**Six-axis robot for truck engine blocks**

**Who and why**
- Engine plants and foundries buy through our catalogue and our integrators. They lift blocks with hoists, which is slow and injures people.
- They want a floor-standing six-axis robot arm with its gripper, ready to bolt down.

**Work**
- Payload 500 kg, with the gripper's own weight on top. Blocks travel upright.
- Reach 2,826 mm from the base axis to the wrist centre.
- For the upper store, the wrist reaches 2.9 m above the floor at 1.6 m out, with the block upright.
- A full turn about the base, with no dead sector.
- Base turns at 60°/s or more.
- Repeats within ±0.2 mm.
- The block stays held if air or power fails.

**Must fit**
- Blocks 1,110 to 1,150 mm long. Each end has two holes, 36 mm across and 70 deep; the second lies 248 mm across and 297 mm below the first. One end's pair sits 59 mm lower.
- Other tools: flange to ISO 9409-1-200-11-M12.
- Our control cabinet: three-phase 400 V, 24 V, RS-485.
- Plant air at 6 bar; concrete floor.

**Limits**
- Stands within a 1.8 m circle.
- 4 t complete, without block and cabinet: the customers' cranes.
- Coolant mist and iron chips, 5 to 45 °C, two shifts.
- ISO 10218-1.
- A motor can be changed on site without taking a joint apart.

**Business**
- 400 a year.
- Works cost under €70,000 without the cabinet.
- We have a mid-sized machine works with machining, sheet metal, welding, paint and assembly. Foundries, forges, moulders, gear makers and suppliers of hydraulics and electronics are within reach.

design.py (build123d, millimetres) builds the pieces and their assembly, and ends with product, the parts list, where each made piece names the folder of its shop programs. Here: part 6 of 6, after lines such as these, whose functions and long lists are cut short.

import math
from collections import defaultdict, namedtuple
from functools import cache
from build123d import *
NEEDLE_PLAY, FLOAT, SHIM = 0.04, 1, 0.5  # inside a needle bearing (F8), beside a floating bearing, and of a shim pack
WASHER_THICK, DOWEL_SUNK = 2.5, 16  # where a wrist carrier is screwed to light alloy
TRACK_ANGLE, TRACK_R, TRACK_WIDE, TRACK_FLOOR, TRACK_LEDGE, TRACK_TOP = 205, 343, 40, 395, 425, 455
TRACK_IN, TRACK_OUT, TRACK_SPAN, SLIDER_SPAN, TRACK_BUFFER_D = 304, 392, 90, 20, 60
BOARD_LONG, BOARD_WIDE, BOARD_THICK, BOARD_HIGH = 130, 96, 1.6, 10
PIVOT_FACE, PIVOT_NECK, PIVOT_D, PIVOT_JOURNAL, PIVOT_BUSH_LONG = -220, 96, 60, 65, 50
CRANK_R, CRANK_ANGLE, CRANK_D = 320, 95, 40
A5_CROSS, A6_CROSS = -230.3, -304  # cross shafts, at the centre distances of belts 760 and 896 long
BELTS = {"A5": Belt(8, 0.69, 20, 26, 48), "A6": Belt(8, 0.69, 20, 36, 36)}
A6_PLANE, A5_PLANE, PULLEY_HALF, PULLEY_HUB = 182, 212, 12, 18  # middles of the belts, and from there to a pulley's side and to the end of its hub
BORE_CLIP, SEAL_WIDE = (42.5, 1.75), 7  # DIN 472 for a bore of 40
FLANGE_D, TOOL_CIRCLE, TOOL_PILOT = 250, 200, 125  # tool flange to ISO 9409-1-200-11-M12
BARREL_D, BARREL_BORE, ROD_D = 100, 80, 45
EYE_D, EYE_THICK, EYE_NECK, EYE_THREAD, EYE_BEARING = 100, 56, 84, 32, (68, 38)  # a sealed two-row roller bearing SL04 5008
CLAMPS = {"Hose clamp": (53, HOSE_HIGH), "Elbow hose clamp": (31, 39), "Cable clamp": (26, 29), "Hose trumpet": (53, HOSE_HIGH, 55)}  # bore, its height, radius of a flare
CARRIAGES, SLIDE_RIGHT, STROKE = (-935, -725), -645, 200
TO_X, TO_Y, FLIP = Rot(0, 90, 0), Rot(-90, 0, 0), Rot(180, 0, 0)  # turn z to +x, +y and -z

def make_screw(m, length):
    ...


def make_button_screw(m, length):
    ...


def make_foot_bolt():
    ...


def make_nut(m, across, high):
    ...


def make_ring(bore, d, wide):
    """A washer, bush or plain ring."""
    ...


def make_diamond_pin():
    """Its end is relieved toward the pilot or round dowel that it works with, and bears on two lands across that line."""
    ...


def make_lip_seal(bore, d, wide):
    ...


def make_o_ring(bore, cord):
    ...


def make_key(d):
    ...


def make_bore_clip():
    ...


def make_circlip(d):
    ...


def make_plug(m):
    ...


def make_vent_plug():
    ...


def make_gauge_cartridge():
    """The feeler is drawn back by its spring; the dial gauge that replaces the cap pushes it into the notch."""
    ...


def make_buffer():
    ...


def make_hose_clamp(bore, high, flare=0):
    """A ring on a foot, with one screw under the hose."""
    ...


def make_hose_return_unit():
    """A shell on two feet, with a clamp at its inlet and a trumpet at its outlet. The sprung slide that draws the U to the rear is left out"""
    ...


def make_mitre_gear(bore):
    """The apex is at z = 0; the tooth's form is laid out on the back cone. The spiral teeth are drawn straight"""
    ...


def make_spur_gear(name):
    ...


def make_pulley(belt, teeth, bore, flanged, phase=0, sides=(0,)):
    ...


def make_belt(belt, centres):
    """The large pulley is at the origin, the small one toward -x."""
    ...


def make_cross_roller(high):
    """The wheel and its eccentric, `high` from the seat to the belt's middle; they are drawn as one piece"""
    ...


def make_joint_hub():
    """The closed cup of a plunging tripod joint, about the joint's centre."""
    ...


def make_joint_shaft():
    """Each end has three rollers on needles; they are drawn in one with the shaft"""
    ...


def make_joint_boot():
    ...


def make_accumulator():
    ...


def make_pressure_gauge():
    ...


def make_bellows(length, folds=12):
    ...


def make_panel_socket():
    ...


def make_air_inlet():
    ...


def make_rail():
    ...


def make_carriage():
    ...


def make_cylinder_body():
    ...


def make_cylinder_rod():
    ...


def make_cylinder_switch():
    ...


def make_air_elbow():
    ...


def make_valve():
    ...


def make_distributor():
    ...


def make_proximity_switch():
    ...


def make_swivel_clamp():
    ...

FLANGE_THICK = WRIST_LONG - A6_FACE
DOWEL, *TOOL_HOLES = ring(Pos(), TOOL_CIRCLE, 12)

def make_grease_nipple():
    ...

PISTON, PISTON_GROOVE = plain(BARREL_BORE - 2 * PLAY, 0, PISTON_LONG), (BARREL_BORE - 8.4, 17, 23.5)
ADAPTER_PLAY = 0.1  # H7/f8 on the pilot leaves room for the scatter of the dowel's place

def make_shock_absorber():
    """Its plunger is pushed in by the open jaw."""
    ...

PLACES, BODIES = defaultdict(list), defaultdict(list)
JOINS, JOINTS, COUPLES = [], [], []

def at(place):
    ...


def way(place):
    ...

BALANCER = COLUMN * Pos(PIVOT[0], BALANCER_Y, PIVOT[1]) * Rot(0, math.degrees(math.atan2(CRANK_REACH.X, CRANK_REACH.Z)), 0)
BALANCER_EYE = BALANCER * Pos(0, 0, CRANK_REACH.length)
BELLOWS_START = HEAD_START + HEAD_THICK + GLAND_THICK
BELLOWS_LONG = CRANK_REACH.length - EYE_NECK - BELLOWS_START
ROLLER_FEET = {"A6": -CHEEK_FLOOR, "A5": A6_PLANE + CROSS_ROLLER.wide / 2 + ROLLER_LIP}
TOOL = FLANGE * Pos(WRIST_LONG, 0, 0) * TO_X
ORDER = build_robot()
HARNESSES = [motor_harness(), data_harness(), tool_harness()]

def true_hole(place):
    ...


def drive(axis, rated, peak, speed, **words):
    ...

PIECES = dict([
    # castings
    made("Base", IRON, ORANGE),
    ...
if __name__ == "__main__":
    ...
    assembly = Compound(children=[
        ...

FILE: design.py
        *[place * make_mitre_gear(17) for place in PLACES["Mitre gear 17"]],  # Mitre gear 17
        *[place * make_mitre_gear(30) for place in PLACES["Mitre gear 30"]],  # Mitre gear 30
        *[place * make_spur_gear("A4 pinion") for place in PLACES["A4 pinion"]],  # A4 pinion
        *[place * make_spur_gear("A4 wheel") for place in PLACES["A4 wheel"]],  # A4 wheel
        *[place * make_spur_gear("A6 pinion") for place in PLACES["A6 pinion"]],  # A6 pinion
        *[place * make_spur_gear("A6 wheel") for place in PLACES["A6 wheel"]],  # A6 wheel
        *[place * make_pulley(BELTS["A5"], BELTS["A5"].small, 17, True) for place in PLACES["A5 cross pulley"]],  # A5 cross pulley
        *[place * make_pulley(BELTS["A6"], BELTS["A6"].small, 17, True) for place in PLACES["A6 cross pulley"]],  # A6 cross pulley
        *[place * make_pulley(BELTS["A5"], BELTS["A5"].large, 17, False, 0, (0, 180)) for place in PLACES["A5 pitch pulley"]],  # A5 pitch pulley
        *[place * make_pulley(BELTS["A6"], BELTS["A6"].large, 35, False, 0.5) for place in PLACES["A6 pitch pulley"]],  # A6 pitch pulley
        *[place * make_belt(BELTS["A5"], -A5_CROSS) for place in PLACES["A5 belt"]],  # A5 belt
        *[place * make_belt(BELTS["A6"], -A6_CROSS) for place in PLACES["A6 belt"]],  # A6 belt
        *[place * make_joint_hub() for place in PLACES["Joint hub"]],  # Joint hub
        *[place * make_joint_shaft() for place in PLACES["Joint shaft"]],  # Joint shaft
        *[place * make_joint_boot() for place in PLACES["Joint boot"]],  # Joint boot
        *[place * make_key(17) for place in PLACES["Key 17"]],  # Key 17
        *[place * make_key(30) for place in PLACES["Key 30"]],  # Key 30
        *[place * make_key(35) for place in PLACES["Key 35"]],  # Key 35
        *[place * make_key(45) for place in PLACES["Key 45"]],  # Key 45
        *[place * make_circlip(17) for place in PLACES["Circlip 17"]],  # Circlip 17
        *[place * make_circlip(30) for place in PLACES["Circlip 30"]],  # Circlip 30
        *[place * make_circlip(35) for place in PLACES["Circlip 35"]],  # Circlip 35
        *[place * make_circlip(45) for place in PLACES["Circlip 45"]],  # Circlip 45
        *[place * make_bore_clip() for place in PLACES["Bore circlip"]],  # Bore circlip
        *[place * make_ring(17.1, 24, SHIM) for place in PLACES["Shim 17"]],  # Shim 17
        *[place * make_ring(30.1, 40, SHIM) for place in PLACES["Shim 30"]],  # Shim 30
        *[place * make_cross_roller(A5_PLANE - ROLLER_FEET["A5"]) for place in PLACES["A5 belt roller"]],  # A5 belt roller
        *[place * make_cross_roller(A6_PLANE - ROLLER_FEET["A6"]) for place in PLACES["A6 belt roller"]],  # A6 belt roller
        *[place * make_lip_seal(17, 40, SEAL_WIDE) for place in PLACES["Input shaft seal"]],  # Input shaft seal
        *[place * make_lip_seal(20, 47, SEAL_WIDE) for place in PLACES["Cross shaft seal"]],  # Cross shaft seal
        *[place * make_ring(16.2, 23.2, 3) for place in PLACES["Sealing ring 17"]],  # Sealing ring 17
        *[place * make_ring(29.2, 37.2, 4) for place in PLACES["Sealing ring 30"]],  # Sealing ring 30
        *[place * make_lip_seal(45, 62, 8) for place in PLACES["A4 tube seal"]],  # A4 tube seal
        *[place * make_lip_seal(35, 55, 7) for place in PLACES["A3 shaft seal"]],  # A3 shaft seal
        *[place * make_o_ring(84.5, 3) for place in PLACES["Hatch O-ring"]],  # Hatch O-ring
        *[place * make_gauge_cartridge() for place in PLACES["Gauge cartridge"]],  # Gauge cartridge
        *[place * make_plug(18) for place in PLACES["Oil plug"]],  # Oil plug
        *[place * make_plug(22) for place in PLACES["Drain plug"]],  # Drain plug
        *[place * make_buffer() for place in PLACES["Buffer"]],  # Buffer
        *[place * make_ring(0, TRACK_BUFFER_D, TRACK_TOP - TRACK_FLOOR) for place in PLACES["Track buffer"]],  # Track buffer
        *[place * make_vent_plug() for place in PLACES["Vent plug"]],  # Vent plug
        *[place * make_hose_return_unit() for place in PLACES["Hose return unit"]],  # Hose return unit
        *[place * make_hose_clamp(*CLAMPS["Hose trumpet"]) for place in PLACES["Hose trumpet"]],  # Hose trumpet
        *[place * make_hose_clamp(*CLAMPS["Hose clamp"]) for place in PLACES["Hose clamp"]],  # Hose clamp
        *[place * make_hose_clamp(*CLAMPS["Elbow hose clamp"]) for place in PLACES["Elbow hose clamp"]],  # Elbow hose clamp
        *[place * make_hose_clamp(*CLAMPS["Cable clamp"]) for place in PLACES["Cable clamp"]],  # Cable clamp
        *[place * make_accumulator() for place in PLACES["Accumulator"]],  # Accumulator
        *[place * make_pressure_gauge() for place in PLACES["Pressure gauge"]],  # Pressure gauge
        *[place * make_plug(18) for place in PLACES["Bursting plug"]],  # Bursting plug
        *[place * make_bellows(BELLOWS_LONG) for place in PLACES["Bellows"]],  # Bellows
        *[place * make_lip_seal(ROD_D, 55.6, 7) for place in PLACES["Rod seal"]],  # Rod seal
        *[place * make_ring(PISTON_GROOVE[0], BARREL_BORE + 1, PISTON_GROOVE[2] - PISTON_GROOVE[1]) for place in PLACES["Piston seal"]],  # Piston seal
        *[place * make_ring(ROD_D, 50, 30) for place in PLACES["Rod bush"]],  # Rod bush
        *[place * make_o_ring(40, 3) for place in PLACES["Rod O-ring"]],  # Rod O-ring
        *[place * make_ring(CRANK_D, *EYE_BEARING) for place in PLACES["Eye bearing"]],  # Eye bearing
        *[place * make_grease_nipple() for place in PLACES["Eye nipple"]],  # Eye nipple
        *[place * make_ring(PIVOT_JOURNAL, PIVOT_JOURNAL + 5, PIVOT_BUSH_LONG) for place in PLACES["Pivot bush"]],  # Pivot bush
        *[place * make_panel_socket() for place in PLACES["Panel socket"]],  # Panel socket
        *[place * make_air_inlet() for place in PLACES["Air inlet"]],  # Air inlet
        *[place * make_ring(4, 7.1, BOARD_HIGH) for place in PLACES["Standoff"]],  # Standoff
        *[place * make_rail() for place in PLACES["Rail"]],  # Rail
        *[place * make_carriage() for place in PLACES["Carriage"]],  # Carriage
        *[place * make_cylinder_body() for place in PLACES["Cylinder body"]],  # Cylinder body
        *[place * make_cylinder_rod() for place in PLACES["Cylinder rod"]],  # Cylinder rod
        *[place * make_cylinder_switch() for place in PLACES["Cylinder switch"]],  # Cylinder switch
        *[place * make_air_elbow() for place in PLACES["Air elbow"]],  # Air elbow
        *[place * make_shock_absorber() for place in PLACES["Shock absorber"]],  # Shock absorber
        *[place * make_valve() for place in PLACES["Valve"]],  # Valve
        *[place * make_distributor() for place in PLACES["Distributor"]],  # Distributor
        *[place * make_proximity_switch() for place in PLACES["Proximity switch"]],  # Proximity switch
        *[place * make_swivel_clamp() for place in PLACES["Swivel clamp"]],  # Swivel clamp
        *[place * make_foot_bolt() for place in PLACES["Foot bolt"]],  # Foot bolt
        *[place * make_ring(25, 44, 4) for place in PLACES["Foot washer"]],  # Foot washer
        *[place * make_ring(0, 12, 24) for place in PLACES["Dowel"]],  # Dowel
        *[place * make_ring(0, 12, 40) for place in PLACES["Carrier dowel"]],  # Carrier dowel
        *[place * make_diamond_pin() for place in PLACES["Diamond pin"]],  # Diamond pin
        *[place * make_ring(13, 24, WASHER_THICK) for place in PLACES["Carrier washer"]],  # Carrier washer
        *[place * make_nut(8, 13, 6.8) for place in PLACES["Nut M8"]],  # Nut M8
        *[place * make_nut(16, 24, 14.8) for place in PLACES["Nut M16"]],  # Nut M16
        *[place * make_nut(20, 30, 10) for place in PLACES["Rod nut"]],  # Rod nut
        *[place * make_screw(4, 10) for place in PLACES["Screw M4x10"]],  # Screw M4x10
        *[place * make_screw(5, 16) for place in PLACES["Screw M5x16"]],  # Screw M5x16
        *[place * make_screw(5, 35) for place in PLACES["Screw M5x35"]],  # Screw M5x35
        *[place * make_screw(6, 16) for place in PLACES["Screw M6x16"]],  # Screw M6x16
        *[place * make_screw(6, 20) for place in PLACES["Screw M6x20"]],  # Screw M6x20
        *[place * make_screw(6, 25) for place in PLACES["Screw M6x25"]],  # Screw M6x25
        *[place * make_screw(8, 16) for place in PLACES["Screw M8x16"]],  # Screw M8x16
        *[place * make_screw(8, 20) for place in PLACES["Screw M8x20"]],  # Screw M8x20
        *[place * make_screw(8, 25) for place in PLACES["Screw M8x25"]],  # Screw M8x25
        *[place * make_screw(8, 45) for place in PLACES["Screw M8x45"]],  # Screw M8x45
        *[place * make_screw(10, 20) for place in PLACES["Screw M10x20"]],  # Screw M10x20
        *[place * make_screw(10, 25) for place in PLACES["Screw M10x25"]],  # Screw M10x25
        *[place * make_screw(10, 30) for place in PLACES["Screw M10x30"]],  # Screw M10x30
        *[place * make_screw(10, 45) for place in PLACES["Screw M10x45"]],  # Screw M10x45
        *[place * make_screw(10, 50) for place in PLACES["Screw M10x50"]],  # Screw M10x50
        *[place * make_screw(10, 70) for place in PLACES["Screw M10x70"]],  # Screw M10x70
        *[place * make_screw(12, 25) for place in PLACES["Screw M12x25"]],  # Screw M12x25
        *[place * make_screw(12, 30) for place in PLACES["Screw M12x30"]],  # Screw M12x30
        *[place * make_screw(12, 35) for place in PLACES["Screw M12x35"]],  # Screw M12x35
        *[place * make_screw(12, 50) for place in PLACES["Screw M12x50"]],  # Screw M12x50

        *[place * make_screw(12, 55) for place in PLACES["Screw M12x55"]],  # Screw M12x55
        *[place * make_screw(16, 55) for place in PLACES["Screw M16x55"]],  # Screw M16x55
        *[place * make_button_screw(4, 10) for place in PLACES["Button screw M4x10"]],  # Button screw M4x10
        *[place * make_button_screw(5, 10) for place in PLACES["Button screw M5x10"]],  # Button screw M5x10
        *[place * make_button_screw(6, 12) for place in PLACES["Button screw M6x12"]],  # Button screw M6x12
        *[place * make_button_screw(8, 16) for place in PLACES["Button screw M8x16"]],  # Button screw M8x16
    ])

    product = {
        "name": "Six-axis industrial robot, 500 kg, with engine-block gripper",
        "yearly": 400,
        "pieces": PIECES,
        "bodies": dict(BODIES),
        "joins": JOINS,
        "joints": JOINTS,
        "couples": COUPLES,
        "loops": [{"between": ["rod", "link"], "at": at(BALANCER_EYE), "axis": way(BALANCER * TO_Y)}],
        # the bellows only follows the rod
        "springs": [{"copy": "Bellows-1", "from": ["cylinder", at(BALANCER * Pos(0, 0, BELLOWS_START))], "to": ["rod", at(BALANCER_EYE * Pos(0, 0, -EYE_NECK))]}],
        "followers": [{"joint": "trailing stop", "between": ["Stop slider-1", "Column-1"], "pushed": True}],
        # motor torque x ratio x 0.85 (0.8 in the wrist), or the reducer's limit; ratios 300, 300, 301, 240, 221.5 and 140.6
        "drives": [
            drive("A1", 12000, 30000, 69),
            drive("A2", 12000, 30000, 69),  # the counterbalance adds up to 19 kN m, which is not counted here
            drive("A3", 12000, 24000, 69),
            drive("A4", 4000, 8750, 77),
            drive("A5", 3890, 8750, 77, **{"with": "A4"}),
            drive("A6", 2470, 6700, 120, **{"with": "A5"}),  # its motor turns with A4 as well
            {"joint": "grip", "by": ["Cylinder body-1", "Cylinder rod-1"], "rated": 2700, "peak": 3000, "speed": 200},
        ],
        "tools": [{"on": "Tool flange-1", "at": at(TOOL), "payload_kg": 500}],
        # the dowel hole lies true to the pilot on both sides of the tool flange, as ISO 9409-1 asks
        "tolerances": {
            "Tool flange": {"general": "ISO 2768-mK", "datums": [[TOOL_PILOT / 2 + 5, 0, FLANGE_THICK], [TOOL_PILOT / 2, 0, FLANGE_THICK - 4]], "features": [true_hole(DOWEL * Pos(0, 0, FLANGE_THICK - 6))]},
            "Adapter flange": {"general": "ISO 2768-mK", "datums": [[TOOL_PILOT / 2 + 5, 0, 0], [(TOOL_PILOT - ADAPTER_PLAY) / 2, 0, -3]], "features": [true_hole(DOWEL * Pos(0, 0, 6))]},
        },
        "harnesses": HARNESSES,
        "order": ORDER,
        # shown with empty jaws: with a block in them the cabinet would stop the third step, which tilts the flange by 41 degrees
        "show": [
            {"move": {"A1": -45, "A2": 46, "A3": 8, "A5": -54, "A6": -5}, "seconds": 1.6},
            {"move": {"grip": STROKE}, "seconds": 1},
            {"move": {"A1": 50, "A2": 18, "A3": -22, "A4": 30, "A5": -25, "A6": -45}, "seconds": 2},
            {"move": {"A2": 42, "A3": 6, "A4": 0, "A5": -48}, "seconds": 1.2},
            {"move": {"grip": 0}, "seconds": 1},
        ],
        "stands": False,
        "mounted": ["Floor plate-1"],
        # the robot's 2,350 kg, with an estimate of 855 kg for the pedestal and 215 kg for the gripper
        "spec": {"grams": 3420000, "mates": [["Tool flange-1", "PCD 200"]]},
    }
